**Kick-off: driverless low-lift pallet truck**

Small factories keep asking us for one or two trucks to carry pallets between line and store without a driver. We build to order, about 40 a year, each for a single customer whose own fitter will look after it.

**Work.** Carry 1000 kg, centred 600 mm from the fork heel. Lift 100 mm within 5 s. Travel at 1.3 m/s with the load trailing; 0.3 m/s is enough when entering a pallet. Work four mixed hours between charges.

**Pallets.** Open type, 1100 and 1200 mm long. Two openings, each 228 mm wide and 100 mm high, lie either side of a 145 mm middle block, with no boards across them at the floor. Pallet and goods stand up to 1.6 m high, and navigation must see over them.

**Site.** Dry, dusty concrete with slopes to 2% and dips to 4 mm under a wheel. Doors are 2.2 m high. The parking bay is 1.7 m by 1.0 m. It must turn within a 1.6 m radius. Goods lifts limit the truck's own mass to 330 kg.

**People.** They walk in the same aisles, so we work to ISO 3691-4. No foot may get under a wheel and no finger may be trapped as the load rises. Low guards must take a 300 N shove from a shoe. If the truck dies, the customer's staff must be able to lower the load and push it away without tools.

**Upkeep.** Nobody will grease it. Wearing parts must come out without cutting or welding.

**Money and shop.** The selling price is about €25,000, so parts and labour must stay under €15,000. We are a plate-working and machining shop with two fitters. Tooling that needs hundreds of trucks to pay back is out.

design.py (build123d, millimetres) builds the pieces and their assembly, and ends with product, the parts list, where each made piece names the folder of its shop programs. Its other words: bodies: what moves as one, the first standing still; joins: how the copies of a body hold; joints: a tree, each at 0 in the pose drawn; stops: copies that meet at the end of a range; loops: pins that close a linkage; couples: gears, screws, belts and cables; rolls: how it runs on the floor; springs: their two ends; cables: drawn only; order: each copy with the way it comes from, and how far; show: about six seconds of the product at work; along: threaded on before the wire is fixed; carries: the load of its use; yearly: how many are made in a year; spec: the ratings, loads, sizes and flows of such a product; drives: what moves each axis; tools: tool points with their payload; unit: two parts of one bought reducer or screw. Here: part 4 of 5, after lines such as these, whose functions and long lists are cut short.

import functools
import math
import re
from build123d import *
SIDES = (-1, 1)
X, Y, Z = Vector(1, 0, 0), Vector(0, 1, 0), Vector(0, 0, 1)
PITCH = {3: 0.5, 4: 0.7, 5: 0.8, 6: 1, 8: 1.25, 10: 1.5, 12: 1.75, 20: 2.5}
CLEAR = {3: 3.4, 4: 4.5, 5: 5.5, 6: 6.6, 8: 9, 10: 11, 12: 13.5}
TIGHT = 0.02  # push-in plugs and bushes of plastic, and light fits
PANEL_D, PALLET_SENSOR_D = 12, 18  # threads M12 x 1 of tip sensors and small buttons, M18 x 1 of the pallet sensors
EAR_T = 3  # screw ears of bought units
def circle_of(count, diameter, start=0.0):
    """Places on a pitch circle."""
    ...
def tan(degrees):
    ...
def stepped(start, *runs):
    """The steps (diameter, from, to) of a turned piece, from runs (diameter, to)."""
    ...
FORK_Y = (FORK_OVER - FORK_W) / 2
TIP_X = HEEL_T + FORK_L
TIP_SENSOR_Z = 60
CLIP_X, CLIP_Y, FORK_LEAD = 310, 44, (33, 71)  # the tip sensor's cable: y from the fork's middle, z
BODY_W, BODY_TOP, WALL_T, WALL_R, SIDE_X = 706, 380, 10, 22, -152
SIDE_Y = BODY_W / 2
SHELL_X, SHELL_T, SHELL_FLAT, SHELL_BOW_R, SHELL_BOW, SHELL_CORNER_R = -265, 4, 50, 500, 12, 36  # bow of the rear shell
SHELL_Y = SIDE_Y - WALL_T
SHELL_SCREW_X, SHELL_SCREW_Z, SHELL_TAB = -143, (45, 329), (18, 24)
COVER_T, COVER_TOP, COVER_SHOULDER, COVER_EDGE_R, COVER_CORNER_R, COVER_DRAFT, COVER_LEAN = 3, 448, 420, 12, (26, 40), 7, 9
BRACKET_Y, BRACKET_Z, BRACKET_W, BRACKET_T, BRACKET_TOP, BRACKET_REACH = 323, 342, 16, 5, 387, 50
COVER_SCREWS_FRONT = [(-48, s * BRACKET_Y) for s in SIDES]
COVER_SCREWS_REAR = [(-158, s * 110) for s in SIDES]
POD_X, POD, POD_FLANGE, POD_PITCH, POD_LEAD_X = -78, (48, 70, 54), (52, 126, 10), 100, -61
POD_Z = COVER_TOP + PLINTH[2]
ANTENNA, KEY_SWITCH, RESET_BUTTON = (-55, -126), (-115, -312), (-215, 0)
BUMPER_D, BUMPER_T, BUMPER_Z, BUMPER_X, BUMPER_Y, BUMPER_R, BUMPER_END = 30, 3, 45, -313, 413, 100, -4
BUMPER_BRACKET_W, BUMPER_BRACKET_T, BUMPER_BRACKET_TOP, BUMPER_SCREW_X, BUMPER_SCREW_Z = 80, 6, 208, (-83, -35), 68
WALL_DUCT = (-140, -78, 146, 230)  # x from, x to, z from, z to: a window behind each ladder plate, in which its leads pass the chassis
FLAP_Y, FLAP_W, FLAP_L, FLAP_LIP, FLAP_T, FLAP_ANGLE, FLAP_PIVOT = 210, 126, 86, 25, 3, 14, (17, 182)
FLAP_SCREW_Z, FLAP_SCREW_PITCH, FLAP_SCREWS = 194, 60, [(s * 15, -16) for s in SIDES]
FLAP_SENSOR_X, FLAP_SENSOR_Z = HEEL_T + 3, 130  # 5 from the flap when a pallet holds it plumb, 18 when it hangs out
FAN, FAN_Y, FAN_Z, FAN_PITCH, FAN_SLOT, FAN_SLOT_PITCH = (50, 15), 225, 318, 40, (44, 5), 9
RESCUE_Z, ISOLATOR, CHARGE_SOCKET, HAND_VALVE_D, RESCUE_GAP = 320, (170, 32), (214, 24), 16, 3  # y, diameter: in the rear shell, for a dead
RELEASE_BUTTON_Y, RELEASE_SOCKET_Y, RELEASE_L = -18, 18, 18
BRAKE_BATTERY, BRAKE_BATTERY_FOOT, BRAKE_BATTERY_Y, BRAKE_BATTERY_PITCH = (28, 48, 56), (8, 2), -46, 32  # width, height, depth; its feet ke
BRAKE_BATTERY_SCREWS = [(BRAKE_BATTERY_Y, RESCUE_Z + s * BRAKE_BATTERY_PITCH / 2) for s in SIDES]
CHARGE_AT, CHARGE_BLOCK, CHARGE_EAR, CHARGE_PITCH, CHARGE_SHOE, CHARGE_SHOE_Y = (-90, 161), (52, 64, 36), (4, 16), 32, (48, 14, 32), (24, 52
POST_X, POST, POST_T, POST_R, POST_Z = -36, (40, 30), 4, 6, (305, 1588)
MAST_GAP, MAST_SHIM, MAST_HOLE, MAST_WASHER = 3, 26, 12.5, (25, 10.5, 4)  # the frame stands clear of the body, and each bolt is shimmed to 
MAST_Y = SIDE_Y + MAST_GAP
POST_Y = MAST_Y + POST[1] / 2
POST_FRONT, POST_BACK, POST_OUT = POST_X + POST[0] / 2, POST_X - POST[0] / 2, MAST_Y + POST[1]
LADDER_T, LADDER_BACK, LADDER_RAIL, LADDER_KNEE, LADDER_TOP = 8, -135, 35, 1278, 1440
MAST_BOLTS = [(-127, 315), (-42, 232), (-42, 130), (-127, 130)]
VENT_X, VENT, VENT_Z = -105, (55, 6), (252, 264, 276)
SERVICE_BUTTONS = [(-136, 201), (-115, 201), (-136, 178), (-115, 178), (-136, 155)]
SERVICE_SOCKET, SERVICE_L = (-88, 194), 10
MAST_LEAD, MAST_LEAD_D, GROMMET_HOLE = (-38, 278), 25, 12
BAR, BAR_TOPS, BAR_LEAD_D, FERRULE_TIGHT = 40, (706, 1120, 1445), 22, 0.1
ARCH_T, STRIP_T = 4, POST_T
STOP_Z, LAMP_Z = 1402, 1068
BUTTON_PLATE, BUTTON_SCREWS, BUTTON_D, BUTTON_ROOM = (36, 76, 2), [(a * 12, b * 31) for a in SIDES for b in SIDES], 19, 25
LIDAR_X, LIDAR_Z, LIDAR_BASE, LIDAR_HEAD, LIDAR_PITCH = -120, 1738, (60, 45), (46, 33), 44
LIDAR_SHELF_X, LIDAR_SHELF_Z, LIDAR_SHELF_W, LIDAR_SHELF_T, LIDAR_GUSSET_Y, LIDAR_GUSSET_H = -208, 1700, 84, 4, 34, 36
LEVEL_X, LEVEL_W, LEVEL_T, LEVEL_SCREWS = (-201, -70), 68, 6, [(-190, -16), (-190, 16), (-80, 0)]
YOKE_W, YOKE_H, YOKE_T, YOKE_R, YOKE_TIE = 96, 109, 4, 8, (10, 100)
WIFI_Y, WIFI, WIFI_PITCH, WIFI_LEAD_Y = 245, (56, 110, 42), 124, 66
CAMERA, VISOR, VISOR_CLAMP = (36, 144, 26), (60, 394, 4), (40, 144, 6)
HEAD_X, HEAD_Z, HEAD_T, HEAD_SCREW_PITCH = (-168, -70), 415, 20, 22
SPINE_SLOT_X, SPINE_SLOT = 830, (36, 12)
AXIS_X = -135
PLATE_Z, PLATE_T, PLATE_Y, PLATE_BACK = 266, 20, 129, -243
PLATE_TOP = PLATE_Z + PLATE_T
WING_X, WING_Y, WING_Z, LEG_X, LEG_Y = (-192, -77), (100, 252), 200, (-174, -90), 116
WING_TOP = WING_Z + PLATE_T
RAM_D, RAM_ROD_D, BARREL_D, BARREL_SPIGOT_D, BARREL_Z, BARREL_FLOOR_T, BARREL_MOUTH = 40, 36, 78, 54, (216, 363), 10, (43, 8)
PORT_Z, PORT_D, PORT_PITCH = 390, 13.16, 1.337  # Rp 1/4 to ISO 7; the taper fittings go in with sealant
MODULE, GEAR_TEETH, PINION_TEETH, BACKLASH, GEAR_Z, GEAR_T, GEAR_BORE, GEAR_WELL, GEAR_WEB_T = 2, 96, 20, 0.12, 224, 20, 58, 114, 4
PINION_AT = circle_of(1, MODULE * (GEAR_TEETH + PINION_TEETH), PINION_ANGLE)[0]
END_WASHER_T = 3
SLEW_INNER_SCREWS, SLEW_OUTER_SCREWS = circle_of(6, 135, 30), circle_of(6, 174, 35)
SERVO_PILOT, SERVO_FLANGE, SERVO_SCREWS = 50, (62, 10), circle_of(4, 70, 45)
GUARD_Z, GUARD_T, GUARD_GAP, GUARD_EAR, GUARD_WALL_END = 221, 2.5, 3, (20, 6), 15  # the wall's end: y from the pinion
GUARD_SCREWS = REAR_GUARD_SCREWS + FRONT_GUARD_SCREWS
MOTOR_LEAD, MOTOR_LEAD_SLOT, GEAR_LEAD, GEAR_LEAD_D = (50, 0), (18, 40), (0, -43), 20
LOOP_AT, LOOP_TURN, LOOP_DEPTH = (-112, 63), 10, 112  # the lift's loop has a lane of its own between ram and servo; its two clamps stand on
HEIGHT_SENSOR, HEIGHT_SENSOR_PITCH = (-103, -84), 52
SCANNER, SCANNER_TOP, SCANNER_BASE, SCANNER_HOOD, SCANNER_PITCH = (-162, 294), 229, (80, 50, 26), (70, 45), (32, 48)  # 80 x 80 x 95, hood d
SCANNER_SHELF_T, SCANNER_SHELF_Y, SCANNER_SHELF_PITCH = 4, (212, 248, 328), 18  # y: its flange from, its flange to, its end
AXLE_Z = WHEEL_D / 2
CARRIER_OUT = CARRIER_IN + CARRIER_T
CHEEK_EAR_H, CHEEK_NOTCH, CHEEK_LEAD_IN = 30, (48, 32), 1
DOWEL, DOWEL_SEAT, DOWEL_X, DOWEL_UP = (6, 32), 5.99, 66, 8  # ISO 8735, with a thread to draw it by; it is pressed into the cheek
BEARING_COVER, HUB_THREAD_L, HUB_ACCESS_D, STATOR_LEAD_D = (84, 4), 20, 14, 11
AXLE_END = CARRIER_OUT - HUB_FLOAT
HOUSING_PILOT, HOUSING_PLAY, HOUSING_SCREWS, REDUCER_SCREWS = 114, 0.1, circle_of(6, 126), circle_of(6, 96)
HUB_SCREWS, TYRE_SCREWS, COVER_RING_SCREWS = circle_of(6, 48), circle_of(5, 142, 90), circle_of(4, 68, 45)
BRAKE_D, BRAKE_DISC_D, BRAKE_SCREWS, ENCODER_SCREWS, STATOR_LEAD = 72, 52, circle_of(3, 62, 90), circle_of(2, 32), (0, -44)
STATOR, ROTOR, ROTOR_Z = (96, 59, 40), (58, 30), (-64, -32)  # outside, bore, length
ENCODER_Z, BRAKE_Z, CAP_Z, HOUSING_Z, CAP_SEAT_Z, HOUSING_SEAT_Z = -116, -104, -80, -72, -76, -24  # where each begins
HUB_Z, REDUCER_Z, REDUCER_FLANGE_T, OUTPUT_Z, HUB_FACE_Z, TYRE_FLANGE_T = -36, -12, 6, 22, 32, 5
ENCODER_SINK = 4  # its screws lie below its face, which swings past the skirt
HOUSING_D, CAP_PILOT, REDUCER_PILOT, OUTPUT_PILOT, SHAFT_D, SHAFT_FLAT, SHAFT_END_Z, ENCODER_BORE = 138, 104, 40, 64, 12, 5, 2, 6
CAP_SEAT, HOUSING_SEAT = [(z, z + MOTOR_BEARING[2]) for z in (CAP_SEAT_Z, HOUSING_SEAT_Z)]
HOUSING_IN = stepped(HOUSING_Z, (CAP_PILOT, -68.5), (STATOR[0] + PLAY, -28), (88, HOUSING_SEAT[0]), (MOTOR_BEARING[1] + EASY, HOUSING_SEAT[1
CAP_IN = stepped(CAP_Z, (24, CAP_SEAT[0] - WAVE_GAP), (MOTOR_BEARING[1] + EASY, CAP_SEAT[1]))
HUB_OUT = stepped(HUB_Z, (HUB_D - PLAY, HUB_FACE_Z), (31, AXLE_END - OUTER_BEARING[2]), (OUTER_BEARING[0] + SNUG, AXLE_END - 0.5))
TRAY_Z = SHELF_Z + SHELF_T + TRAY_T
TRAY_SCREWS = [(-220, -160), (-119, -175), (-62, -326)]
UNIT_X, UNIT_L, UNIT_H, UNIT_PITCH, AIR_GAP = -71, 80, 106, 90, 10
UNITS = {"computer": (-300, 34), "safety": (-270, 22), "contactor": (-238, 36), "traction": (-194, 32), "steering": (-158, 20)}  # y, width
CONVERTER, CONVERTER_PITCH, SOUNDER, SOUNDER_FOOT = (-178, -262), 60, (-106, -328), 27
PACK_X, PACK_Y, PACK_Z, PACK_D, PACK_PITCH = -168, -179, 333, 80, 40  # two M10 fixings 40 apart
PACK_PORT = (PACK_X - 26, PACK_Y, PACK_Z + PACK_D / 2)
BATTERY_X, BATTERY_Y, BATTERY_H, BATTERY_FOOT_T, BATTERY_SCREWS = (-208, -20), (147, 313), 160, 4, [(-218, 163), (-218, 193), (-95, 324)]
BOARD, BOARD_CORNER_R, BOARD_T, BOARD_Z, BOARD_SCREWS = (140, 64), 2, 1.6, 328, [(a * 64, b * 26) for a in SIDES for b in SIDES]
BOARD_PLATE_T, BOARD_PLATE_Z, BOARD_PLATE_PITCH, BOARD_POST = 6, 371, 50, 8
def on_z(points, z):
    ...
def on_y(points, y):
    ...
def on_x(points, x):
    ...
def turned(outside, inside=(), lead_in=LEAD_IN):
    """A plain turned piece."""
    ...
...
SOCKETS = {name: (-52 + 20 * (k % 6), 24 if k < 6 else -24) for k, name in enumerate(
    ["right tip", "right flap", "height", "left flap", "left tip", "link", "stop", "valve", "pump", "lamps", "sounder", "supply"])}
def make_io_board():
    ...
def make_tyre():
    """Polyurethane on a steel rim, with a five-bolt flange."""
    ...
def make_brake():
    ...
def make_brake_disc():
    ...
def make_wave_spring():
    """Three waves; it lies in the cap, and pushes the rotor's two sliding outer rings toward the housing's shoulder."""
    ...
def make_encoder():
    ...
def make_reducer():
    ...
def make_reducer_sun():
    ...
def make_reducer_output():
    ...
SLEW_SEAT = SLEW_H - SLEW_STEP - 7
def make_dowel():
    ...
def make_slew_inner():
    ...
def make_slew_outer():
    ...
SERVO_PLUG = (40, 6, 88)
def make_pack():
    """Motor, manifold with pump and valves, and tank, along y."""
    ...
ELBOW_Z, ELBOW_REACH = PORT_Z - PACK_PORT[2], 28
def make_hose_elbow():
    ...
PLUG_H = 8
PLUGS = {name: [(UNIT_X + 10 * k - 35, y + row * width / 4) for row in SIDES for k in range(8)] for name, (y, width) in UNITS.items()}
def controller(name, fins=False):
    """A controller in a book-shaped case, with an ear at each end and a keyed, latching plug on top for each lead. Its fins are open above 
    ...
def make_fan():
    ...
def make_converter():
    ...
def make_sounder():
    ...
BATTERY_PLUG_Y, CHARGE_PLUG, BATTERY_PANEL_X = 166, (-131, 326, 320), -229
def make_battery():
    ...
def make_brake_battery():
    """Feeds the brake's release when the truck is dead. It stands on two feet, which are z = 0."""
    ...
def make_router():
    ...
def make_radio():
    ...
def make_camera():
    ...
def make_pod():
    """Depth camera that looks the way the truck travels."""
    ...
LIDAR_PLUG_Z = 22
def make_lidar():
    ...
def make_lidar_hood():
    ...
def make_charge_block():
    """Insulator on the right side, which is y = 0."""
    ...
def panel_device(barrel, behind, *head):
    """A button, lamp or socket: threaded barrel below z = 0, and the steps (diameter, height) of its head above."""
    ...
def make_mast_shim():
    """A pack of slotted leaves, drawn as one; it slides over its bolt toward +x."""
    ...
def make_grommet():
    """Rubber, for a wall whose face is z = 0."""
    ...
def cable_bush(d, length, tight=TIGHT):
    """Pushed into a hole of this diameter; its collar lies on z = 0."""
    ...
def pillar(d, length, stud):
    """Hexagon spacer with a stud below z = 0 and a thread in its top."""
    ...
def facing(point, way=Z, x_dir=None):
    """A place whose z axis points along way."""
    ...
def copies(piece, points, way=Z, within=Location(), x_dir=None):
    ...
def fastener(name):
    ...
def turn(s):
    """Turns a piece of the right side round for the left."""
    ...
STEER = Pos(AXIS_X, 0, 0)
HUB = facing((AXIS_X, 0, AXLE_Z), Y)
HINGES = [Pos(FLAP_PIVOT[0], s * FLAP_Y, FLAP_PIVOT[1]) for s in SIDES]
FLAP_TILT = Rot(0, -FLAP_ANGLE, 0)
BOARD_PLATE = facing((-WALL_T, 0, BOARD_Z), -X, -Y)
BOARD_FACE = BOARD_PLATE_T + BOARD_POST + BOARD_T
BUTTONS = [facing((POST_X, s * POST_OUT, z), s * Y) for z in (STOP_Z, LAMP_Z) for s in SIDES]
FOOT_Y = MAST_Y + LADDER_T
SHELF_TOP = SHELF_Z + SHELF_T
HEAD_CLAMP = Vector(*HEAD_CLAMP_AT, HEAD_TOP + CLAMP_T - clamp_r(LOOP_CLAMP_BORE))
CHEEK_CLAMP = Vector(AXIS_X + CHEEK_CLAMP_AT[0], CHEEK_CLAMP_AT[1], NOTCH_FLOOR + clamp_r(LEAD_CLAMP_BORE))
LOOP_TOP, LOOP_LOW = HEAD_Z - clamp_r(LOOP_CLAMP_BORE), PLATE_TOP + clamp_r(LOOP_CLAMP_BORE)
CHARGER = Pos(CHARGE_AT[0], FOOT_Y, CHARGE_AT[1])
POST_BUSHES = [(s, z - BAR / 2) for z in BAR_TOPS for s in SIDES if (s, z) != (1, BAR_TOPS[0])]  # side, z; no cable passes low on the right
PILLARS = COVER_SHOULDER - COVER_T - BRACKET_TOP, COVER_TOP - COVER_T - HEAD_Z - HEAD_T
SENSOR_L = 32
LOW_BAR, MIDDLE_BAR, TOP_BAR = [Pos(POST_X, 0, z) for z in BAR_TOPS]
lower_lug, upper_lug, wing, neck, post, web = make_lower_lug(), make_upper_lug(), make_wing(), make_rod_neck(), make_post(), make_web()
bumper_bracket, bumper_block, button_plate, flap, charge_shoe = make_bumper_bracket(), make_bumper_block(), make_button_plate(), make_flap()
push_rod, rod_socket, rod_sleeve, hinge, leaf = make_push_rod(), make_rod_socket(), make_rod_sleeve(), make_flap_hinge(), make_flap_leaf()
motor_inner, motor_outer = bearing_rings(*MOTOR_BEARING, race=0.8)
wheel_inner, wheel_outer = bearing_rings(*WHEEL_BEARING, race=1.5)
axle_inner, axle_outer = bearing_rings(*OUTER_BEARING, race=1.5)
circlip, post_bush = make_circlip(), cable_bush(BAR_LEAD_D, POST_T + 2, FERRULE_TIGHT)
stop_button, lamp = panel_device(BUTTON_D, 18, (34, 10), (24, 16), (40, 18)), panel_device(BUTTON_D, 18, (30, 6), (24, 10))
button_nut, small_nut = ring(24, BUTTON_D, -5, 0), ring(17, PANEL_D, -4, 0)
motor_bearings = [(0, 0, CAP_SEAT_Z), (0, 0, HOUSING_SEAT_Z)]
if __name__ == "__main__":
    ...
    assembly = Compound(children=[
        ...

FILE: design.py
        STEER * Pos(*PINION_AT, WING_Z) * ring(24, CLEAR[6], -END_WASHER_T, 0),  # Pinion washer-1
        *copies(fastener("Pinion screw"), [(*PINION_AT, WING_Z - END_WASHER_T)], -Z, STEER),  # Pinion screw
        *copies(fastener("Servo screw"), on_z(SERVO_AT, PLATE_TOP + SERVO_FLANGE[1]), Z, STEER),  # Servo screw
        STEER * make_rear_guard(),  # Rear guard-1
        STEER * make_front_guard(),  # Front guard-1
        *copies(fastener("Guard screw"), on_z(GUARD_SCREWS, PLATE_Z - GUARD_EAR[1]), -Z, STEER),  # Guard screw
        STEER * make_steering_gear(),  # Steering gear-1
        STEER * Pos(*GEAR_LEAD, GEAR_Z + GEAR_WEB_T) * cable_bush(GEAR_LEAD_D, GEAR_WEB_T),  # Gear bush-1
        *copies(make_dowel(), on_z(DOWELS, GEAR_Z + DOWEL_UP - DOWEL[1]), Z, STEER),  # Cheek dowel
        STEER * Pos(0, 0, GEAR_TOP) * make_slew_inner(),  # Slewing ring inner-1
        STEER * Pos(0, 0, GEAR_TOP) * make_slew_outer(),  # Slewing ring outer-1
        *copies(fastener("Inner ring screw"), on_z(SLEW_INNER_SCREWS, GEAR_TOP + SLEW_SEAT), Z, STEER),  # Inner ring screw
        *copies(fastener("Outer ring screw"), on_z(SLEW_OUTER_SCREWS, PLATE_TOP), Z, STEER),  # Outer ring screw
        *copies(fastener("Carrier screw"), on_z(CARRIER_SCREWS, GEAR_TOP - CARRIER_SEAT), Z, STEER),  # Carrier screw
        *copies(fastener("Cheek screw"), on_z(CHEEK_SCREWS, GEAR_Z - CHEEK_EAR_H), -Z, STEER),  # Cheek screw
        HUB * Pos(0, 0, -CARRIER_OUT) * make_motor_cheek(),  # Motor cheek-1
        HUB * Location((0, 0, CARRIER_OUT), (0, 180, 0)) * make_bearing_cheek(),  # Bearing cheek-1
        HUB * make_motor_housing(),  # Motor housing-1
        HUB * make_motor_cap(),  # Motor cap-1
        *copies(cable_bush(STATOR_LEAD_D, CAP_SEAT[1] - CAP_Z - 1), on_z([STATOR_LEAD], CAP_Z), -Z, HUB),  # Cap bush
        *copies(fastener("Housing screw"), on_z(HOUSING_SCREWS, CAP_Z), -Z, HUB),  # Housing screw
        HUB * Pos(0, 0, HOUSING_IN[1][2]) * ring(*STATOR[:2], -STATOR[2], 0),  # Stator-1
        HUB * ring(*ROTOR, *ROTOR_Z),  # Rotor-1
        HUB * make_rotor_shaft(),  # Rotor shaft-1
        *copies(motor_inner, motor_bearings, Z, HUB),  # Motor bearing inner
        *copies(motor_outer, motor_bearings, Z, HUB),  # Motor bearing outer
        HUB * Pos(0, 0, CAP_IN[1][1]) * make_wave_spring(),  # Wave spring-1
        HUB * make_brake(),  # Brake-1
        HUB * make_brake_disc(),  # Brake disc-1
        *copies(fastener("Brake screw"), on_z(BRAKE_SCREWS, BRAKE_Z), -Z, HUB),  # Brake screw
        HUB * make_encoder(),  # Encoder-1
        HUB * ring(18, ENCODER_BORE, ENCODER_Z + 3, BRAKE_Z - 1),  # Encoder disc-1
        *copies(fastener("Encoder screw"), on_z(ENCODER_SCREWS, ENCODER_Z + ENCODER_SINK), -Z, HUB),  # Encoder screw
        HUB * make_reducer(),  # Reducer-1
        HUB * make_reducer_sun(),  # Reducer sun-1
        HUB * make_reducer_output(),  # Reducer output-1
        *copies(fastener("Reducer screw"), on_z(REDUCER_SCREWS, REDUCER_Z + REDUCER_FLANGE_T), Z, HUB),  # Reducer screw
        HUB * Pos(0, 0, HUB_Z) * wheel_inner,  # Wheel bearing inner-1
        HUB * Pos(0, 0, HUB_Z) * wheel_outer,  # Wheel bearing outer-1
        HUB * make_wheel_hub(),  # Wheel hub-1
        *copies(fastener("Hub screw"), on_z(HUB_SCREWS, HUB_FACE_Z), Z, HUB),  # Hub screw
        HUB * make_tyre(),  # Drive tyre-1
        *copies(fastener("Tyre bolt"), on_z(TYRE_SCREWS, HUB_FACE_Z + TYRE_FLANGE_T), Z, HUB),  # Tyre bolt
        HUB * Pos(0, 0, HUB_OUT[2][1]) * axle_inner,  # Axle bearing inner-1
        HUB * Pos(0, 0, HUB_OUT[2][1]) * axle_outer,  # Axle bearing outer-1
        HUB * ring(32, CLEAR[8], AXLE_END, AXLE_END + END_WASHER_T),  # Axle washer-1
        *copies(fastener("Axle end screw"), [(0, 0, AXLE_END + END_WASHER_T)], Z, HUB),  # Axle end screw
        HUB * Pos(0, 0, CARRIER_OUT) * make_bearing_cover(),  # Bearing cover-1
        *copies(fastener("Bearing cover screw"), on_z(COVER_RING_SCREWS, CARRIER_OUT + BEARING_COVER[1]), Z, HUB),  # Bearing cover screw

        Pos(0, 0, SHELF_TOP) * make_tray(),  # Tray-1
        Pos(UNIT_X, UNITS["computer"][0], TRAY_Z) * controller("computer", fins=True),  # Computer-1
        Pos(UNIT_X, UNITS["safety"][0], TRAY_Z) * controller("safety"),  # Safety controller-1
        Pos(UNIT_X, UNITS["contactor"][0], TRAY_Z) * controller("contactor"),  # Contactor-1
        Pos(UNIT_X, UNITS["traction"][0], TRAY_Z) * controller("traction", fins=True),  # Traction drive-1
        Pos(UNIT_X, UNITS["steering"][0], TRAY_Z) * controller("steering", fins=True),  # Steering drive-1
        Pos(*CONVERTER, TRAY_Z) * make_converter(),  # Converter-1
        *copies(fastener("Unit screw"), on_z(UNIT_SCREWS, TRAY_Z + EAR_T)),  # Unit screw
        *copies(fastener("Converter screw"), on_z(CONVERTER_SCREWS, SHELF_TOP), -Z),  # Converter screw
        Pos(*SOUNDER, TRAY_Z) * make_sounder(),  # Sounder-1
        *copies(fastener("Sounder screw"), on_z([SOUNDER_SCREW], TRAY_Z + EAR_T)),  # Sounder screw
        Pos(PACK_X, PACK_Y, TRAY_Z) * make_pack_block(),  # Pack block-1
        Pos(PACK_X, PACK_Y, PACK_Z) * make_pack(),  # Hydraulic pack-1
        facing((PACK_X - PACK_D / 2, PACK_Y, PACK_Z), -X) * turned(stepped(0, (HAND_VALVE_D + 4, 14), (8, 30), (HAND_VALVE_D, 40))),  # Hand valve-1
        Pos(*PACK_PORT) * make_hose_elbow(),  # Hose elbow-1
        *copies(fastener("Pack screw"), on_z(PACK_SCREWS, SHELF_TOP), -Z),  # Pack screw
        *copies(fastener("Tray screw"), on_z(TRAY_SCREWS, TRAY_Z)),  # Tray screw
        Pos(0, 0, SHELF_TOP) * make_battery(),  # Battery-1
        *copies(fastener("Battery screw"), on_z(BATTERY_SCREWS, SHELF_TOP + BATTERY_FOOT_T)),  # Battery screw
        BOARD_PLATE * make_board_plate(),  # Board plate-1
        *copies(pillar(3, BOARD_POST, BOARD_PLATE_T), on_z(BOARD_SCREWS, BOARD_PLATE_T), Z, BOARD_PLATE),  # Board pillar
        BOARD_PLATE * Pos(0, 0, BOARD_FACE - BOARD_T) * make_io_board(),  # IO board-1
        *copies(fastener("Board screw"), on_z(BOARD_SCREWS, BOARD_FACE), Z, BOARD_PLATE),  # Board screw
        *copies(fastener("Board plate screw"), on_z(BOARD_PLATE_SCREWS, -WALL_T), -Z, BOARD_PLATE),  # Board plate screw

        make_rear_shell(),  # Rear shell-1
        FAN_PLACE * Pos(0, 0, SHELL_T) * make_fan(),  # Fan-1

        *copies(fastener("Fan screw"), on_z(FAN_SCREWS, SHELL_T + FAN[1]), Z, FAN_PLACE),  # Fan screw
        facing((SHELL_X, RELEASE_BUTTON_Y, RESCUE_Z), -X) * panel_device(BUTTON_D, RELEASE_L, (24, 3), (16, 4)),  # Brake release button-1
        facing((SHELL_X, RELEASE_SOCKET_Y, RESCUE_Z), -X) * panel_device(PANEL_D, RELEASE_L, (17, 3), (14, 5)),  # Brake release socket-1
        facing((SHELL_X + SHELL_T, BRAKE_BATTERY_Y, RESCUE_Z), X) * make_brake_battery(),  # Brake battery-1
        *copies(fastener("Brake battery screw"), on_x(BRAKE_BATTERY_SCREWS, SHELL_X), -X),  # Brake battery screw
        *[facing((SHELL_SCREW_X, s * SIDE_Y, z), s * Y) * fastener("Shell screw") for s in SIDES for z in SHELL_SCREW_Z],  # Shell screw
        *copies(make_cover_bracket(), [(-WALL_T, s * BRACKET_Y, BRACKET_Z) for s in SIDES]),  # Cover bracket
        *copies(fastener("Bracket screw"), [(0, s * BRACKET_Y, BRACKET_Z) for s in SIDES], X),  # Bracket screw
        *copies(pillar(5, PILLARS[0], 6), on_z(COVER_SCREWS_FRONT, BRACKET_TOP)),  # Long pillar
        *copies(pillar(5, PILLARS[1], 8), on_z(COVER_SCREWS_REAR, HEAD_Z + HEAD_T)),  # Short pillar
        COVER_PLACE * make_top_cover(),  # Top cover-1
        *copies(fastener("Cover screw"), on_z(COVER_SCREWS_FRONT, COVER_SHOULDER) + on_z(COVER_SCREWS_REAR, COVER_TOP)),  # Cover screw
        Pos(POD_X, 0, POD_Z) * make_pod(),  # Obstacle camera-1
        *copies(fastener("Pod screw"), [(POD_X, s * POD_PITCH / 2, POD_Z - COVER_T) for s in SIDES], -Z),  # Pod screw
        Pos(*COVER_DEVICES[0]) * panel_device(PANEL_D, 9, (32, 5), (24, 64)),  # Antenna-1
        Pos(*COVER_DEVICES[1]) * panel_device(PANEL_D, 18, (28, 8), (20, 12)),  # Key switch-1
        Pos(*COVER_DEVICES[2]) * panel_device(PANEL_D, 14, (20, 4), (14, 5)),  # Reset button-1
        *copies(small_nut, [(x, y, z - COVER_T) for x, y, z in COVER_DEVICES]),  # Cover nut
        facing((SHELL_X + SHELL_T, RELEASE_SOCKET_Y, RESCUE_Z), -X) * small_nut,  # Cover nut-4
        Pos(0, 0, BUMPER_Z) * make_bumper(),  # Bumper-1
        *[Pos(BUMPER_BRACKET_MID, s * BUMPER_BRACKET_Y, 0) * turn(s) * bumper_bracket for s in SIDES],  # Bumper bracket
        *[Pos(BUMPER_BRACKET_MID, s * BUMPER_BRACKET_Y, 0) * turn(s) * bumper_block for s in SIDES],  # Bumper block
        *copies(turned([(BUMPER_D - 2 * BUMPER_T + TIGHT, -14, 0), (BUMPER_D, 0, 5)], lead_in=1.5), [(BUMPER_END, s * BUMPER_Y, BUMPER_Z) for s in SIDES], X),  # Bumper plug
        *[facing((x, s * BUMPER_BRACKET_Y, BUMPER_SCREW_Z), s * Y) * fastener("Bumper screw") for s in SIDES for x in BUMPER_SCREW_X],  # Bumper screw
        *[place * hinge for place in HINGES],  # Flap hinge
        *[place * FLAP_TILT * leaf for place in HINGES],  # Flap leaf
        *[place * FLAP_TILT * flap for place in HINGES],  # Flap
        *[screw for place in HINGES for screw in copies(fastener("Flap screw"), on_x(FLAP_SCREWS, 1 + FLAP_T), X, place * FLAP_TILT)],  # Flap screw
        *copies(fastener("Hinge screw"), [(EAR_T, s * FLAP_Y + k * FLAP_SCREW_PITCH / 2, FLAP_SCREW_Z) for s in SIDES for k in SIDES], X),  # Hinge screw

        *[Pos(POST_X, s * POST_Y, 0) * turn(s) * post for s in SIDES],  # Post
        Pos(0, -MAST_Y - LADDER_T / 2, 0) * make_left_ladder(),  # Left ladder-1
        Pos(0, MAST_Y + LADDER_T / 2, 0) * make_right_ladder(),  # Right ladder-1
        LOW_BAR * Pos(0, 0, -BAR / 2) * make_low_crossbar(),  # Low crossbar-1
        MIDDLE_BAR * Pos(0, 0, -BAR / 2) * make_middle_crossbar(),  # Middle crossbar-1
        TOP_BAR * Pos(0, 0, -BAR / 2) * make_top_crossbar(),  # Top crossbar-1
        *copies(make_fascia(), [(POST_FRONT, 0, z) for z in BAR_TOPS]),  # Fascia
        *copies(make_arch_plate(), [(POST_X + s * (POST[0] + ARCH_T) / 2, 0, 0) for s in SIDES]),  # Arch plate
        Pos(POST_X, 0, 0) * make_arch_top(),  # Arch top-1
        Pos(POST_X, 0, 0) * make_arch_soffit(),  # Arch soffit-1
        Pos(0, 0, LIDAR_SHELF_Z) * make_lidar_shelf(),  # Lidar shelf-1
        *copies(make_lidar_gusset(), [(0, s * LIDAR_GUSSET_Y, LIDAR_SHELF_Z - LIDAR_SHELF_T) for s in SIDES]),  # Lidar gusset
        Pos(0, 0, LIDAR_Z) * make_levelling_plate(),  # Levelling plate-1
        Pos(LIDAR_X, 0, LIDAR_Z) * make_lidar(),  # Lidar-1
        Pos(LIDAR_X, 0, LIDAR_Z + LIDAR_BASE[1]) * make_lidar_hood(),  # Lidar hood-1
        *copies(fastener("Lidar screw"), on_z(LIDAR_SCREWS, LIDAR_Z - LEVEL_T), -Z),  # Lidar screw
        *copies(fastener("Levelling screw"), on_z(LEVEL_SCREWS, LIDAR_Z)),  # Levelling screw
        *copies(fastener("Levelling nut"), on_z(LEVEL_SCREWS, LIDAR_Z - LEVEL_T), -Z),  # Levelling nut
        *copies(fastener("Levelling nut"), on_z(LEVEL_SCREWS, LIDAR_SHELF_Z)),  # Levelling nut
        *copies(fastener("Levelling nut"), on_z(LEVEL_SCREWS, LIDAR_SHELF_Z - LIDAR_SHELF_T), -Z),  # Levelling nut
        *[place * button_plate for place in BUTTONS],  # Button plate
        *[place * Pos(0, 0, BUTTON_PLATE[2]) * stop_button for place in BUTTONS[:2]],  # Stop button
        *[place * Pos(0, 0, BUTTON_PLATE[2]) * lamp for place in BUTTONS[2:]],  # Green lamp
        *[place * button_nut for place in BUTTONS],  # Button nut
        facing((SHELL_X + SHELL_T, RELEASE_BUTTON_Y, RESCUE_Z), -X) * button_nut,  # Button nut-5
        *[screw for place in BUTTONS for screw in copies(fastener("Button plate screw"), on_z(BUTTON_SCREWS, BUTTON_PLATE[2]), Z, place)],  # Button plate screw
        MIDDLE_BAR * make_yoke(),  # Yoke-1
        MIDDLE_BAR * Pos(0, 0, YOKE_T) * make_radio(),  # Radio-1
        *copies(fastener("Radio screw"), [(0, y, YOKE_T + EAR_T) for y in BAR_SCREWS], Z, MIDDLE_BAR),  # Radio screw
        *copies(fastener("Yoke tie"), on_y([YOKE_TIE], -YOKE_W / 2), -Y, MIDDLE_BAR),  # Yoke tie
        *copies(fastener("Yoke nut"), on_y([YOKE_TIE], YOKE_W / 2), Y, MIDDLE_BAR),  # Yoke nut
        MIDDLE_BAR * Pos(0, WIFI_Y, 0) * make_router(),  # Router-1
        *copies(fastener("Router screw"), [(0, y, EAR_T) for y in WIFI_SCREWS], Z, MIDDLE_BAR),  # Router screw
        LOW_BAR * make_camera(),  # Pallet camera-1
        LOW_BAR * Pos(0, 0, CAMERA[2]) * make_visor(),  # Visor-1
        LOW_BAR * Pos(0, 0, CAMERA[2] + VISOR[2]) * make_visor_clamp(),  # Visor clamp-1
        *copies(fastener("Camera screw"), [(0, y, CAMERA[2] + VISOR[2] + VISOR_CLAMP[2]) for y in BAR_SCREWS], Z, LOW_BAR),  # Camera screw
        *[facing(p, s * Y, X if p[0] < VENT_X else -X) * shim for shim in [make_mast_shim()] for s in SIDES for p in on_y(MAST_BOLTS, s * SIDE_Y)],  # Mast shim
        *[facing(p, s * Y) * washer for washer in [ring(*MAST_WASHER[:2], 0, MAST_WASHER[2])] for s in SIDES for p in on_y(MAST_BOLTS, s * FOOT_Y)],  # Mast washer
        *[facing(p, s * Y) * fastener("Mast bolt") for s in SIDES for p in on_y(MAST_BOLTS, s * (FOOT_Y + MAST_WASHER[2]))],  # Mast bolt
        *copies(panel_device(PANEL_D, SERVICE_L, (16, 2), (9, 2)), on_y(SERVICE_BUTTONS, -FOOT_Y), -Y),  # Service button
        *copies(panel_device(PANEL_D, SERVICE_L, (17, 3), (14, 8)), on_y([SERVICE_SOCKET], -FOOT_Y), -Y),  # Service socket
        *copies(cable_bush(MAST_LEAD_D, FOOT_Y - SHELL_Y), on_y([MAST_LEAD], -FOOT_Y), -Y),  # Cable bush
        *copies(cable_bush(MAST_LEAD_D, LADDER_T), on_y([CHARGE_AT], FOOT_Y), Y),  # Charge bush
        CHARGER * make_charge_block(),  # Charge block-1
        *[CHARGER * Pos(0, y, -CHARGE_BLOCK[2] / 2) * charge_shoe for y in CHARGE_SHOE_Y],  # Charge contacts
        *copies(fastener("Charge screw"), on_y(CHARGE_SCREWS, FOOT_Y + CHARGE_EAR[0]), Y),  # Charge screw
        *[facing((POST_X, s * MAST_Y, z), -s * Y) * post_bush for s, z in POST_BUSHES],  # Post bush
        *copies(grommet := make_grommet(), [ARCH_LEAD + X * POST_X], ARCH_LEAD_WAY),  # Grommet
        *copies(grommet, [(POST_X, WIFI_LEAD_Y, BAR_TOPS[1])]),  # Grommet
    ])


# ---------------------------------------------------------------- cables

def corners_of(stretches):
    """Body, place and radius of each corner. A stretch is a body's name and the corners on it: (x, y, z) or (x, y, z, radius)."""
    return [(stretch[0], Vector(*point[:3]), point[3] if len(point) > 3 else 0) for stretch in stretches for point in stretch[1:]]


def lead(d, *stretches, finish="black rubber"):
    """A cable through corners, each rounded to three diameters at least."""
    corners = corners_of(stretches)
    ways = [(b[1] - a[1]).normalized() for a, b in zip(corners, corners[1:])]
    through = [(*corners[0][:2], ways[0])]
    for (body, corner, radius), before, after in zip(corners[1:], ways, ways[1:]):
        leg = max(radius, 3.1 * d) * tan(before.get_angle(after) / 2)
        through += [(body, corner - before * leg, before), (body, corner + after * leg, after)]
    through.append((*corners[-1][:2], ways[-1]))
    through = [b for a, b in zip([None, *through], through) if a is None or (a[1] - b[1]).length > 1]
    return {"d": d, "finish": finish, "through": [[body, [round(v, 1) for v in point], [round(v, 3) for v in way]] for body, point, way in through]}


def beside(off, *stretches):
    """The stretches of a lead that starts so far off a loom's middle line, and follows it without twisting."""
    corners = corners_of(stretches)
    ways = [(b[1] - a[1]).normalized() for a, b in zip(corners, corners[1:])]
    moved = [(corners[0][0], tuple(corners[0][1] + off))]
    for (body, corner, radius), before, after in zip(corners[1:], ways, ways[1:]):
        angle, normal = before.get_angle(after), before.cross(after).normalized()
        inward = off.dot(normal.cross(before))
        moved.append((body, (*(corner + off - before * inward * tan(angle / 2)), radius - inward)))
        off = off.rotate(Axis((0, 0, 0), normal), angle)
    return [*moved, (corners[-1][0], tuple(corners[-1][1] + off))]


def plug(unit, k, up):
    """From plug k of a controller, up to that height."""
    return [(*PLUGS[unit][k], z) for z in (TRAY_Z + UNIT_H + PLUG_H, up)]


def to_plug(unit, k, up):
    return plug(unit, k, up)[::-1]


def jumper(d, unit, k, other, n, up, finish="black rubber"):
    return lead(d, ("frame", *plug(unit, k, up), *to_plug(other, n, up)), finish=finish)


def to_socket(name, up=402):
    """Down in front of the I/O board, and into one of its sockets."""
    y, z, face = -SOCKETS[name][0], BOARD_Z + SOCKETS[name][1], -WALL_T - BOARD_FACE
    x = face - (22 if z > BOARD_Z else 28)
    return [(x, y, up), (x, y, z), (face, y, z)]


def up_the_wall(y, name):
    return [(-14, y, 396), (-14, -SOCKETS[name][0] + math.copysign(30, y), 396), *to_socket(name, 396)]


def tip_lead(s):
    y, z = s * FORK_Y, FORK_LEAD[1]
    return [(TIP_X - SENSOR_L, y, TIP_SENSOR_Z), (1113, y, TIP_SENSOR_Z), (1110, y + 46, 64), (1075, y + 64, 68), (1000, y + 73, 68), (SPINE_SLOT_X + 16, y + 73, z - 10), (SPINE_SLOT_X - 30, y + FORK_LEAD[0], z - 10),
            (SPINE_SLOT_X - 90, y + FORK_LEAD[0], z), (-14, y + FORK_LEAD[0], z), *up_the_wall(y + FORK_LEAD[0], "left tip" if s < 0 else "right tip")]


def flap_lead(s):
    y, x = s * FLAP_Y, FLAP_SENSOR_X - SENSOR_L
    return [(x, y, FLAP_SENSOR_Z), (x - 14, y, FLAP_SENSOR_Z), (x - 14, y, 170), (-14, y, 210), *up_the_wall(y, "left flap" if s < 0 else "right flap")]


def down_the_post(dx, z, *end):
    """Down the left post, through the bush and up the side wall to the last corners."""
    x, (bush_x, bush_z) = POST_X + dx, MAST_LEAD
    return [(x, -POST_Y + 5.5, z), (x, -POST_Y + 5.5, 420), (bush_x + dx / 2, -POST_Y - 5, 340), (bush_x + dx / 2, -POST_Y - 5, bush_z - 2), (bush_x + dx / 2, -328, bush_z - 2), (-78, -328, 330), (-78, -328, end[0][2]), *end]


def charge_lead(dx):
    """From the charge block up the duct in the right side, and between wall and shelf to the battery."""
    (x, z), (plug_x, plug_y, plug_z), duct = CHARGE_AT, CHARGE_PLUG, SHELL_Y + 4
    return [(x + dx, FOOT_Y + 2, z), (x + dx, duct, z), (plug_x + dx, duct, WALL_DUCT[3] - 26), (plug_x + dx, SHELF_GAP_Y, WALL_DUCT[3] + 2), (plug_x + dx, SHELF_GAP_Y, TRAY_Z + 8),
            (plug_x + dx, plug_y, plug_z - 24), (plug_x + dx, plug_y, plug_z)]


def service_lead(x, z):
    """From a service button up the duct in the left side, and between wall and shelf."""
    duct, up = -SHELL_Y - 1.6, -136
    return [(x, SERVICE_L - FOOT_Y, z), (x, duct, z), (up, duct, WALL_DUCT[3] - 11), (up, -SHELF_GAP_Y, WALL_DUCT[3] + 2), (up, -SHELF_GAP_Y, 262), (-134, -328, 310), (-130, -328, 386)]


def release_lead(y, dz, x, z, turn_y):
    """From the back of the brake's release up the rear shell at this x, and along it to over the hydraulic pack."""
    return [(SHELL_X + RELEASE_L, y, RESCUE_Z + dz), (x, y, RESCUE_Z + dz), (x, y, z), (x + 4, turn_y, z)]


def round_the_axis(body, *corners):
    """A stretch whose x counts from the steering axis."""
    return (body, *[(AXIS_X + x, *rest) for x, *rest in corners])


def on_loop(along, z, r=0):
    """A corner of the loom's middle line, so far from the loop's clamps toward its bulge."""
    return (*(LOOP * Pos(LOOM_DROP, -along, z)).position, r)


# Seven leads run as one loom through the clamp on the head plate's edge to the clamp under it. With the servo's lead at their side they hang in a C of 275 to the clamp on the chassis,
# which the lift opens from 106 to 206 between its ends; no other lead comes into its lane. Five go on: down the slot,
# a turn and a quarter round the ram in the gear's well, where they wind and unwind like a clock spring, and out through the clamp on the motor cheek.
LOOM_PITCH, LOOM_DROP, BIGHT_R, TWIST, TWIST_R, LOOM_R, SHELF_GAP_Y = 4.3, 3.6, 50, 40, 34, 17, SHELL_Y - 4.5
LOOM_SEATS = [Vector(x, 0, z) for x, z in [(0, 0), *circle_of(6, 2 * LOOM_PITCH, -12)]]
PHASE_SEATS, BRAKE_SEAT, ENCODER_SEAT, SCANNER_SEATS, SERVO_SEAT = (0, 4, 3), 5, 2, (6, 1), X * 10
LOOM_Z, SERVO_LEAD_Z = HEAD_CLAMP.Z - LOOM_DROP, HEAD_CLAMP.Z + 6.4
LOOP_ENTRY, LOOP_EXIT = [(on_loop(0, 0)[0] - x) / math.cos(math.radians(LOOP_TURN)) for x in (HEAD_CLAMP.X, AXIS_X + MOTOR_LEAD[0])]
LOOM_FEED = ("frame", (HEAD_CLAMP.X, -124, LOOM_Z), (HEAD_CLAMP.X, -6, LOOM_Z, 40), (HEAD_CLAMP.X, 34, LOOP_TOP, 40))
LIFT_LOOP = [("frame", on_loop(LOOP_ENTRY, LOOP_TOP, 22), on_loop(LOOP_DEPTH, LOOP_TOP, BIGHT_R)), ("chassis", on_loop(LOOP_DEPTH, LOOP_LOW, BIGHT_R))]
TO_THE_SLOT = ("chassis", on_loop(LOOP_EXIT, LOOP_LOW, LOOM_R))
TWIST_LOOP = [round_the_axis("chassis", (MOTOR_LEAD[0], 7, LOOP_LOW, LOOM_R), (MOTOR_LEAD[0] - 2, -12, 258, LOOM_R), (TWIST - 4, -TWIST, 255, LOOM_R), (-TWIST, -TWIST, 251, TWIST_R), (-TWIST, TWIST, 247, TWIST_R)),
              round_the_axis("drive unit", (TWIST, TWIST, 243, TWIST_R), (TWIST, GEAR_LEAD[1], 240, 22), (*GEAR_LEAD, 239, LOOM_R), (*GEAR_LEAD, CHEEK_CLAMP.Z, LOOM_R), (0, -88, CHEEK_CLAMP.Z))]
STATOR_LEAD_Z = AXLE_Z - STATOR_LEAD[1]


def hub_lead(d, seat, start, *end, finish="black rubber"):
    return lead(d, ("frame", *start), *beside(LOOM_SEATS[seat], LOOM_FEED, *LIFT_LOOP, TO_THE_SLOT, *TWIST_LOOP), round_the_axis("drive unit", *end), finish=finish)


def seat_z(seat):
    return LOOM_Z + LOOM_SEATS[seat].Z


def scanner_lead(s, seat, k, along_the_loom, over_the_plate):
    """Leaves the loom behind the chassis clamp, drops past the plate's edge, and crosses the wing."""
    x, lying, edge = -92, WING_TOP + 4, s * (PLATE_Y + 8)
    return lead(4, ("frame", *plug("safety", k, seat_z(seat))), *beside(LOOM_SEATS[seat], LOOM_FEED, *LIFT_LOOP, *along_the_loom),
                ("chassis", (*over_the_plate, LOOP_LOW), (x, edge, LOOP_LOW), (x, edge, lying), (SCANNER[0], s * SCANNER_SHELF_Y[0], lying), (SCANNER[0], s * (SCANNER[1] - SCANNER_BASE[0] / 2), lying)))


BAR_Z = [z - BAR / 2 for z in BAR_TOPS]
BUTTON_BACK = POST_OUT + BUTTON_PLATE[2] - 18
PACK_TOP, RELAY_X = PACK_PORT[2], PACK_X + 22
SERVO_LEAD = (AXIS_X + PINION_AT[0] + SERVO_PLUG[0], PINION_AT[1] + SERVO_PLUG[1], PLATE_TOP + SERVO_PLUG[2])
CONVERTER_LEAD = [(CONVERTER[0] + 30, CONVERTER[1] + dy, TRAY_Z + 16) for dy in (16, 8, 0, -16, -24, 24, -8)]
BATTERY_LEAD_Z = SHELF_TOP + BATTERY_H + 9
FAN_LEAD = [tuple((FAN_PLACE * Pos(0, 1 - FAN[0] / 2, SHELL_T + FAN[1] + out)).position) for out in (0, 11)]
RED, BLACK_LEAD, ORANGE = "red rubber", "black rubber", "orange rubber"

# Supply rails; each power circuit is a red and a black single lead, rated 125 degrees C
#   48 V, 65 A peak: 51.2 V 20 Ah battery with its own isolator and 80 A fuse, 16 mm2 to the main contactor. The pump runs only at standstill, so it never adds to the drives' peak.
#     Behind the contactor: 50 A fuse and 6 mm2 to the traction drive (18 A, 45 A peak); 15 A and 2.5 mm2 to the steering drive (5 A, 13 A peak);
#     30 A and 4 mm2 to the pump's start relay (22 A). Ahead of it: 5 A and 2 x 0.75 mm2 to the converter.
#   48 V, 20 A: charge contacts, 6 mm2 to the battery's 30 A charge fuse; its management board keeps them dead until docked.
#   24 V, 6 A: converter, switched on by the key switch; it feeds fan, computer, safety controller, I/O board and the brake's own battery, and through these every sensor and lamp.
# What drives what
#   Traction motor: traction drive, three single leads of 4 mm2. Its encoder: traction drive.
#   Brake: 24 V 0.8 A from the safety controller's two-pole output, through the resting contacts of the release button. Both poles are pulse-tested, either one applies it,
#     and a fault in either stops the truck. It shares no rail; the suppressor across its coil ends the current in 22 ms.
#   Steering servo and its absolute encoder: steering drive, one hybrid cable.
#   Pump relay, lowering solenoid, green lamps, sounder: outputs of the I/O board. Tip, pallet and height sensors: its inputs.
#     Relay and solenoid are fed by a pulse-tested output of the safety controller, on a latched plug of its own; the board reads that rail back.
#   Stop buttons (in series, two channels), safety scanners, reset and service buttons: safety controller, which also gets wheel speed and steering angle from the drives
#     and picks the scanners' fields by them. On a stop the traction drive brakes by its motor first; at standstill, or when that ramp is missed, the controller
#     opens the safe-torque-off inputs of both drives, the brake's output, the rail of valve and pump, and the main contactor.
#   The scanners' view is the same at every height of the forks, so they are never muted: each sees from 44 degrees outward to 56 inward, and their fields meet just ahead of the bumper.
#     The truck drives, lifts and lowers only while these fields are clear. Forks first, or steered more than 30 degrees, it creeps at 0.3 m/s and sounds; skirt and bumper guard the sides.
#   A dead or stopped truck, from the rear and without tools: the isolator cuts the battery, the hand valve lets the load down, and the charge socket takes a hand charger.
#     While the release button is held, the brake hangs on its own battery, or on 24 V plugged into the socket beside it, and the truck can be pushed; the controller sees
#     its output open, and keeps the drives off.
#   Lidar, cameras, router, radio, antenna, service socket and the battery's CAN: computer, which commands the drives by CAN and the I/O board by RS-485.
# Between their clamps the lift's loop opens by the stroke and the twist loop takes up the steering; each bend here keeps to one body
CABLES = [
    lead(8, ("frame", (-38, BATTERY_PLUG_Y, BATTERY_LEAD_Z), *to_plug("contactor", 15, BATTERY_LEAD_Z)), finish=RED),
    lead(8, ("frame", (-28, BATTERY_PLUG_Y, BATTERY_LEAD_Z), (-27, -210, BATTERY_LEAD_Z), *to_plug("contactor", 7, BATTERY_LEAD_Z))),
    lead(4, ("frame", (-30, 180, BATTERY_LEAD_Z + 7), (-30, 180, 436), (-30, -170, 436), (-44, -270, 418), *to_plug("computer", 6, 404))),
    *[lead(6, ("frame", *charge_lead(dx)), finish=colour) for dx, colour in ((-4.5, RED), (4.5, BLACK_LEAD))],
    *[jumper(6, "contactor", k, "traction", k, 386, colour) for k, colour in ((2, RED), (3, BLACK_LEAD))],
    *[jumper(4, "contactor", k + 8, "steering", k, 394, colour) for k, colour in ((0, RED), (1, BLACK_LEAD))],
    *[lead(5, ("frame", *plug("contactor", k, z), (RELAY_X + 14, y, z), (RELAY_X, y, z)), finish=colour) for k, y, z, colour in ((0, -250, 386, RED), (1, -258, 394, BLACK_LEAD))],
    lead(4, ("frame", *plug("contactor", 13, 402), (-122, -222, 402), (-122, *CONVERTER_LEAD[1][1:]), CONVERTER_LEAD[1])),
    lead(4, ("frame", CONVERTER_LEAD[2], (-123, *CONVERTER_LEAD[2][1:]), (-123, -264, 380), *to_plug("safety", 9, 380))),
    lead(4, ("frame", CONVERTER_LEAD[3], (-123, *CONVERTER_LEAD[3][1:]), (-123, -291, 380), *to_plug("computer", 9, 380))),
    lead(3, ("frame", (*KEY_SWITCH, COVER_SHOULDER - 18), (*KEY_SWITCH, 380), (-120, -304, 340), (-120, *CONVERTER_LEAD[4][1:]), CONVERTER_LEAD[4])),
    lead(3, ("frame", *FAN_LEAD, (-210, -208, TRAY_Z + 16), (-134, -208, TRAY_Z + 16), (-134, *CONVERTER_LEAD[5][1:]), CONVERTER_LEAD[5])),
    lead(4, ("frame", CONVERTER_LEAD[6], (-117, *CONVERTER_LEAD[6][1:]), (-117, -256, 412), (-40, -236, 414), (-31, -100, 404), *to_socket("supply", 404))),
    lead(4, ("frame", *plug("safety", 15, 392), (-22, -230, 392), (-19, -136, 394), (-30, -60, 384), *to_socket("stop", 382))),
    lead(4, ("frame", *release_lead(RELEASE_BUTTON_Y, 5, -234, 412, -150), (-190, -222, 414), (-128, -250, 414), *to_plug("safety", 8, 410))),
    lead(4, ("frame", (-234, BRAKE_BATTERY_Y, RESCUE_Z + BRAKE_BATTERY[1] / 2), (-234, BRAKE_BATTERY_Y, 406), (-230, -150, 406), (-190, -216, 408), (-124, -230, 408), (-124, *CONVERTER_LEAD[0][1:]), CONVERTER_LEAD[0])),
    lead(4, ("frame", (-222, BRAKE_BATTERY_Y + BRAKE_BATTERY[0] / 2, RESCUE_Z + 3), (-222, RELEASE_SOCKET_Y, RESCUE_Z + 3), (SHELL_X + RELEASE_L, RELEASE_SOCKET_Y, RESCUE_Z + 3))),
    lead(3, ("frame", *[(SHELL_X + RELEASE_L + dx, y, RESCUE_Z - 3) for dx, y in ((0, RELEASE_SOCKET_Y), (10, RELEASE_SOCKET_Y), (10, RELEASE_BUTTON_Y + 5), (0, RELEASE_BUTTON_Y + 5))])),
    jumper(4, "safety", 12, "contactor", 12, 380), jumper(4, "safety", 14, "traction", 6, 384), jumper(4, "safety", 6, "steering", 6, 394),
    lead(4, ("frame", *plug("computer", 15, 386), (-20, -250, 386), (-24, -100, 400), *to_socket("link", 400))),
    jumper(4, "computer", 5, "safety", 5, 380), jumper(4, "computer", 4, "traction", 4, 398), jumper(4, "traction", 7, "steering", 7, 380),
    *[hub_lead(3.6, seat, plug("traction", k, seat_z(seat)), (x, y, STATOR_LEAD_Z + z), (x, CAP_SEAT[1] + 2, STATOR_LEAD_Z + z), finish=ORANGE)
      for seat, k, (x, z), y in zip(PHASE_SEATS, (12, 11, 13), circle_of(3, LOOM_PITCH, 90), (-97, -93, -93))],
    hub_lead(4, ENCODER_SEAT, plug("traction", 14, seat_z(ENCODER_SEAT)), (6, -110, 165), (0, -110, AXLE_Z + 20)),
    hub_lead(4, BRAKE_SEAT, [*release_lead(RELEASE_BUTTON_Y - 5, -3, -229, seat_z(BRAKE_SEAT), -156), (-61, -156, seat_z(BRAKE_SEAT))], (-14, -92, 170), (-14, -92, AXLE_Z + 33)),
    lead(7, ("frame", *plug("steering", 12, SERVO_LEAD_Z), (HEAD_CLAMP.X - 6, -120, SERVO_LEAD_Z), (HEAD_CLAMP.X, -96, SERVO_LEAD_Z), (HEAD_CLAMP.X, -62, SERVO_LEAD_Z), (HEAD_CLAMP.X + 11, -32, LOOM_Z + 7)),
         *beside(SERVO_SEAT, ("frame", LOOM_FEED[-1]), *LIFT_LOOP, ("chassis", on_loop(-30, LOOP_LOW))), ("chassis", (-86, *SERVO_LEAD[1:]), SERVO_LEAD), finish=ORANGE),
    scanner_lead(-1, SCANNER_SEATS[0], 13, [TO_THE_SLOT, round_the_axis("chassis", (MOTOR_LEAD[0], -10, LOOP_LOW))], (-82, -60)),
    scanner_lead(1, SCANNER_SEATS[1], 11, [("chassis", on_loop(-42, LOOP_LOW))], (-72, 104)),
    lead(4, ("frame", *to_socket("height", 400)[::-1], (-72, HEIGHT_SENSOR[1], 400), (HEIGHT_SENSOR[0] + 13, HEIGHT_SENSOR[1], 400))),
    lead(4, ("frame", (PACK_X + 29, PACK_Y, PACK_TOP + 28), (-115, PACK_Y, PACK_TOP + 28), (-40, PACK_Y + 6, 407), (-40, -100, 407), *to_socket("valve", 390))),
    lead(4, ("frame", (RELAY_X, -268, PACK_TOP + 24), (-115, -268, PACK_TOP + 24), (-50, -215, 407), (-35, -170, 407), (-35, -100, 407), *to_socket("pump", 396))),
    lead(4, ("frame", (SOUNDER[0], SOUNDER[1], TRAY_Z + 38), (SOUNDER[0], SOUNDER[1], 392), (-30, -280, 402), (-26, -100, 402), *to_socket("sounder"))),
    # thermoplastic hydraulic hose DN 5, 21 MPa
    lead(12, ("frame", (AXIS_X - RAM_ROD_D / 2 - 20, 0, PORT_Z), (-216, 0, PORT_Z), (-216, -70, PORT_Z), (PACK_PORT[0], -120, PORT_Z), (PACK_PORT[0], PACK_Y + ELBOW_REACH, PORT_Z))),
    *[lead(4, ("frame", *tip_lead(s))) for s in SIDES],
    *[lead(4, ("frame", *flap_lead(s))) for s in SIDES],
    lead(5, ("frame", (LIDAR_X, LIDAR_BASE[0] / 2, LIDAR_Z + LIDAR_PLUG_Z), (LIDAR_X, 50, LIDAR_Z + LIDAR_PLUG_Z), tuple(ARCH_LEAD + X * POST_X + ARCH_LEAD_WAY * 18), tuple(ARCH_LEAD + X * POST_X - ARCH_LEAD_WAY * 36),
             (POST_X, -100, 1680), (POST_X, -280, 1626), (POST_X, -POST_Y, 1590), *down_the_post(0, 1520, *to_plug("computer", 10, 392)))),
    lead(4, ("frame", (POST_X, BUTTON_BACK + 6, STOP_Z + BUTTON_D / 2), (POST_X, BUTTON_BACK + 2, BAR_Z[2]), (POST_X, -BUTTON_BACK - 2, BAR_Z[2]), (POST_X, -BUTTON_BACK - 6, STOP_Z + BUTTON_D / 2))),
    lead(4, ("frame", (POST_X, -BUTTON_BACK - 6, STOP_Z - BUTTON_D / 2), (POST_X, -BUTTON_BACK - 6, STOP_Z - 50), *down_the_post(6, 1280, *to_plug("safety", 7, 386)))),
    lead(4, ("frame", (POST_X, BUTTON_BACK + 6, LAMP_Z + BUTTON_D / 2), (POST_X, BUTTON_BACK + 6, BAR_Z[1]), (POST_X, -BUTTON_BACK - 6, BAR_Z[1]), (POST_X, -BUTTON_BACK - 6, LAMP_Z + BUTTON_D / 2))),

    lead(4, ("frame", (POST_X, -BUTTON_BACK - 6, LAMP_Z - BUTTON_D / 2), (POST_X, -BUTTON_BACK - 6, LAMP_Z - 50), *down_the_post(-6, 950, (-17, -270, 406), (-17, -60, 406), *to_socket("lamps", 406)))),
    lead(5, ("frame", (POST_X + 14, WIFI_Y - WIFI[1] / 2 - 30, BAR_TOPS[1] + 20), (POST_X + 14, 130, BAR_TOPS[1] + 20), (POST_X, WIFI_LEAD_Y, BAR_TOPS[1] + 14), (POST_X, WIFI_LEAD_Y, BAR_Z[1] - 4), (POST_X + 4, -POST_Y + 3, BAR_Z[1] + 3),
             *down_the_post(12, 1070, *to_plug("computer", 11, 390)))),
    lead(4, ("frame", (POST_X, 0, BAR_TOPS[1] + YOKE_T), (POST_X, 0, BAR_Z[1] + 2), (POST_X - 4, -POST_Y + 3, BAR_Z[1] + 3), *down_the_post(-12, 1070, *to_plug("computer", 12, 388)))),
    lead(5, ("frame", (POST_X, 0, BAR_TOPS[0]), (POST_X, 0, BAR_Z[0]), (POST_X, -POST_Y, BAR_Z[0] + 2), *down_the_post(3, 600, *to_plug("computer", 13, 394)))),
    lead(4, ("frame", (POD_LEAD_X, 0, POD_Z), (POD_LEAD_X, 0, 435.5), (-36, -6, 435.5), (-36, -180, 432), *to_plug("computer", 14, 408))),
    lead(3, ("frame", (*ANTENNA, COVER_TOP - 9), (*ANTENNA, 429.5), (-41, -140, 429.5), (-42, -180, 429.5), *to_plug("computer", 3, 406))),
    lead(3, ("frame", (*RESET_BUTTON, COVER_TOP - 14), (*RESET_BUTTON, 420), (-180, -150, 424), (-120, -215, 416), *to_plug("safety", 10, 404))),
    *[lead(3, ("frame", *service_lead(x, z), *to_plug(unit, k, 386)))
      for (x, z), unit, k in [*[(p, "safety", k) for k, p in enumerate(SERVICE_BUTTONS)], (SERVICE_SOCKET, "computer", 0)]],
]


# ---------------------------------------------------------------- pieces

def threads(points, way, d, depth, male=False, pitch=None):
    return [{"male": male, "d": d, "pitch": pitch or PITCH[d], "from": list(p), "to": list(Vector(*p) + way * depth)} for p in points]


def bought(name, grams, finish="steel", *thread_lists, material=None):
    return {"bought": name, "grams": grams, "finish": finish, **({"material": material} if material else {}), **({"threads": sum(thread_lists, [])} if thread_lists else {})}


def barrel(d, length):
    return threads([(0, 0, 0)], -Z, d, length, True, 1)


def pillar_threads(d, length, stud):
    return threads([(0, 0, 0)], -Z, d, stud, True) + threads([(0, 0, length)], -Z, d, min(8, length - 2))


S235, S355, C45, CRMO, SHAFT = "mild steel S235", "structural steel S355", "steel C45", "alloy steel 42CrMo4", "hardened shaft steel"
ALUMINIUM = "aluminium 6061-T6"
BLACK, SLATE, ZINC, DARK = "#1f2022 paint", "#3d4249 paint", "zinc steel", "black plastic"
MADE = {
    (S235, BLACK): ["Body wall", "Lower lug", "Upper lug", "Left shelf", "Right shelf", "Rear shell", "Left scanner shelf", "Right scanner shelf", "Wheel skirt", "Skirt post", "Bumper", "Bumper block", "Post", "Left ladder", "Right ladder",
                    "Low crossbar", "Middle crossbar", "Top crossbar", "Fascia", "Arch plate", "Arch top", "Arch soffit", "Lidar shelf", "Lidar gusset", "Button plate", "Yoke", "Visor clamp"],
    (S355, BLACK): ["Heel plate", "Heel pad", "Head plate", "Bumper bracket", "Bulkhead", "Outer spine", "Arm cheek", "Crank plate", "Web", "Eye", "Rod neck", "Link web", "Push rod", "Rod socket", "Rod sleeve",
                    "Chassis plate", "Leg", "Wing", "Pinion lug", "Steering stop", "Hanger", "Link lug", "Guide tube", "Guide gusset", "Caster sleeve", "Motor cheek", "Bearing cheek"],
    (S235, SLATE): ["Fork deck", "Fork skirt"], (S235, "#e9e8e0 paint"): ["Flap"],
    (S235, ZINC): ["Cover bracket", "Bearing cover"], (S355, ZINC): ["Caster arm"],
    (C45, "blackened steel"): ["Ram barrel", "Steering gear", "Motor housing", "Wheel hub"], (CRMO, "blackened steel"): ["Caster pin", "Pinion"],
    (CRMO, "steel"): ["Pivot pin", "Roller axle", "Link pin", "Rod pin", "Rotor shaft"],
    (SHAFT, "chrome"): ["Column"], (C45, "chrome"): ["Ram piston"],
    (ALUMINIUM, "aluminium"): ["Motor cap", "Tray", "Pack block", "Board plate", "Levelling plate", "Visor"],
    ("phosphor bronze", "bronze"): ["Ram gland", "Piston ring"], ("spring steel", ZINC): ["Caster spring"], ("acetal (POM)", DARK): ["Arm stop"],
    ("ABS", "white plastic"): ["Top cover"], ("PA12", "grey plastic"): ["Rear guard", "Front guard"], ("FR4", "green plastic"): ["IO board"],
}
REDUCER = "planetary wheel reducer 25:1, 70 N m, 140 N m in starting and braking, 210 N m in an emergency stop, flange output on a bearing for 3.5 kN of thrust"
SERVO_NAME = "servo gear motor 48 V 200 W 3000 rpm, planetary 40:1, square flange, long shaft, safety-rated multi-turn absolute encoder"
MOTOR = "frameless brushless motor 48 V 750 W, 2.4 N m at 3000 rpm, 96 x 40"
SLEW = "sealed crossed roller slewing bearing 120 x 186 x 24"
CASTER, HINGE, LIDAR = "swivel castor 74 x 30, polyurethane, M12 stem", "spring hinge 84 mm with stop", "navigation lidar 24 V 4 W, 270 degrees, 25 m"
PACK = "hydraulic power pack 48 V 800 W, 0.5 cm3, 16 MPa, with check, relief and flow control valves, 24 V start relay, 24 V lowering valve and push-to-lower hand valve"
BATTERY = "LiFePO4 battery 51.2 V 20 Ah with lockable 100 A isolator, socket for a hand charger, main and charge fuses, protection board, thermistor and CAN"
BRAKE, ENCODER = "spring-applied brake 24 V 20 W, 5 N m, with a 30 V suppressor across its coil", "safety-rated magnetic encoder 5 V, sine-cosine with commutation track, with pole ring"
CHARGE, DRY_BUSH = "charge contact block 60 V 40 A, two shoes", "steel-backed PTFE-lined bush ISO 3547"
BOUGHT = {
    "Pivot bush": bought(f"{DRY_BUSH}, 20 x 23 x 12", 9), "Pin bush": bought(f"{DRY_BUSH}, 16 x 18 x 20", 8), "Guide bush": bought(f"{DRY_BUSH}, 25 x 28 x 30", 28),
    "Caster bush": bought(f"{DRY_BUSH}, 22 x 25 x 30", 25), "Pinion bush": bought(f"{DRY_BUSH}, 25 x 28 x 20", 19),
    "Caster shim": bought("large washer ISO 7093, 13 x 37 x 3", 22, ZINC), "Cheek dowel": bought("hardened dowel pin with inside thread ISO 8735, 6 x 32", 6),
    "Mast shim": bought("slotted stainless shims for M10, 26 x 26, leaves of 0.25 to 2 mm", 11), "Mast washer": bought("thick washer DIN 7349, 10.5 x 25 x 4", 13, ZINC),
    "Ram seat": bought("spherical thrust plain bearing GX 12, 12 x 35 x 13, PTFE-lined", 70), "Piston washer": bought("shaft end washer 6.6 x 24 x 3", 10),
    "Circlip": bought("circlip DIN 471, 22 x 1.2", 1.5, "blackened steel", material="spring steel") | {"flexible": True},
    "Load roller": bought("polyurethane load roller 80 x 76 on a steel core", 1100, "#e8c21a plastic"),
    "Roller shim": bought("shim washer DIN 988, 20 x 28 x 2", 5),  # its thickness is picked to suit the welded arm
    **{f"{name} {ring_}": {"bought": f"BEARING {size}"} for name, size in (("Roller bearing", 6204), ("Axle bearing", 6205)) for ring_ in ("inner", "outer")},
    "Motor bearing inner": bought("sealed ball bearing 6902 C3, 15 x 28 x 7", 5), "Motor bearing outer": bought("sealed ball bearing 6902 C3, 15 x 28 x 7", 11),
    "Wave spring": bought("wave spring washer for 28 mm ball bearings, 23.5 x 27.5 x 0.5, three waves, 2 high when free", 0.6, "blackened steel", material="spring steel") | {"flexible": True},
    "Wheel bearing inner": bought("sealed ball bearing 6822, 110 x 140 x 16", 190), "Wheel bearing outer": bought("sealed ball bearing 6822, 110 x 140 x 16", 320),
    "Drive tyre": bought("polyurethane drive tyre 210 x 70 on a steel rim, five bolts", 2900, "#e8a21a plastic"),
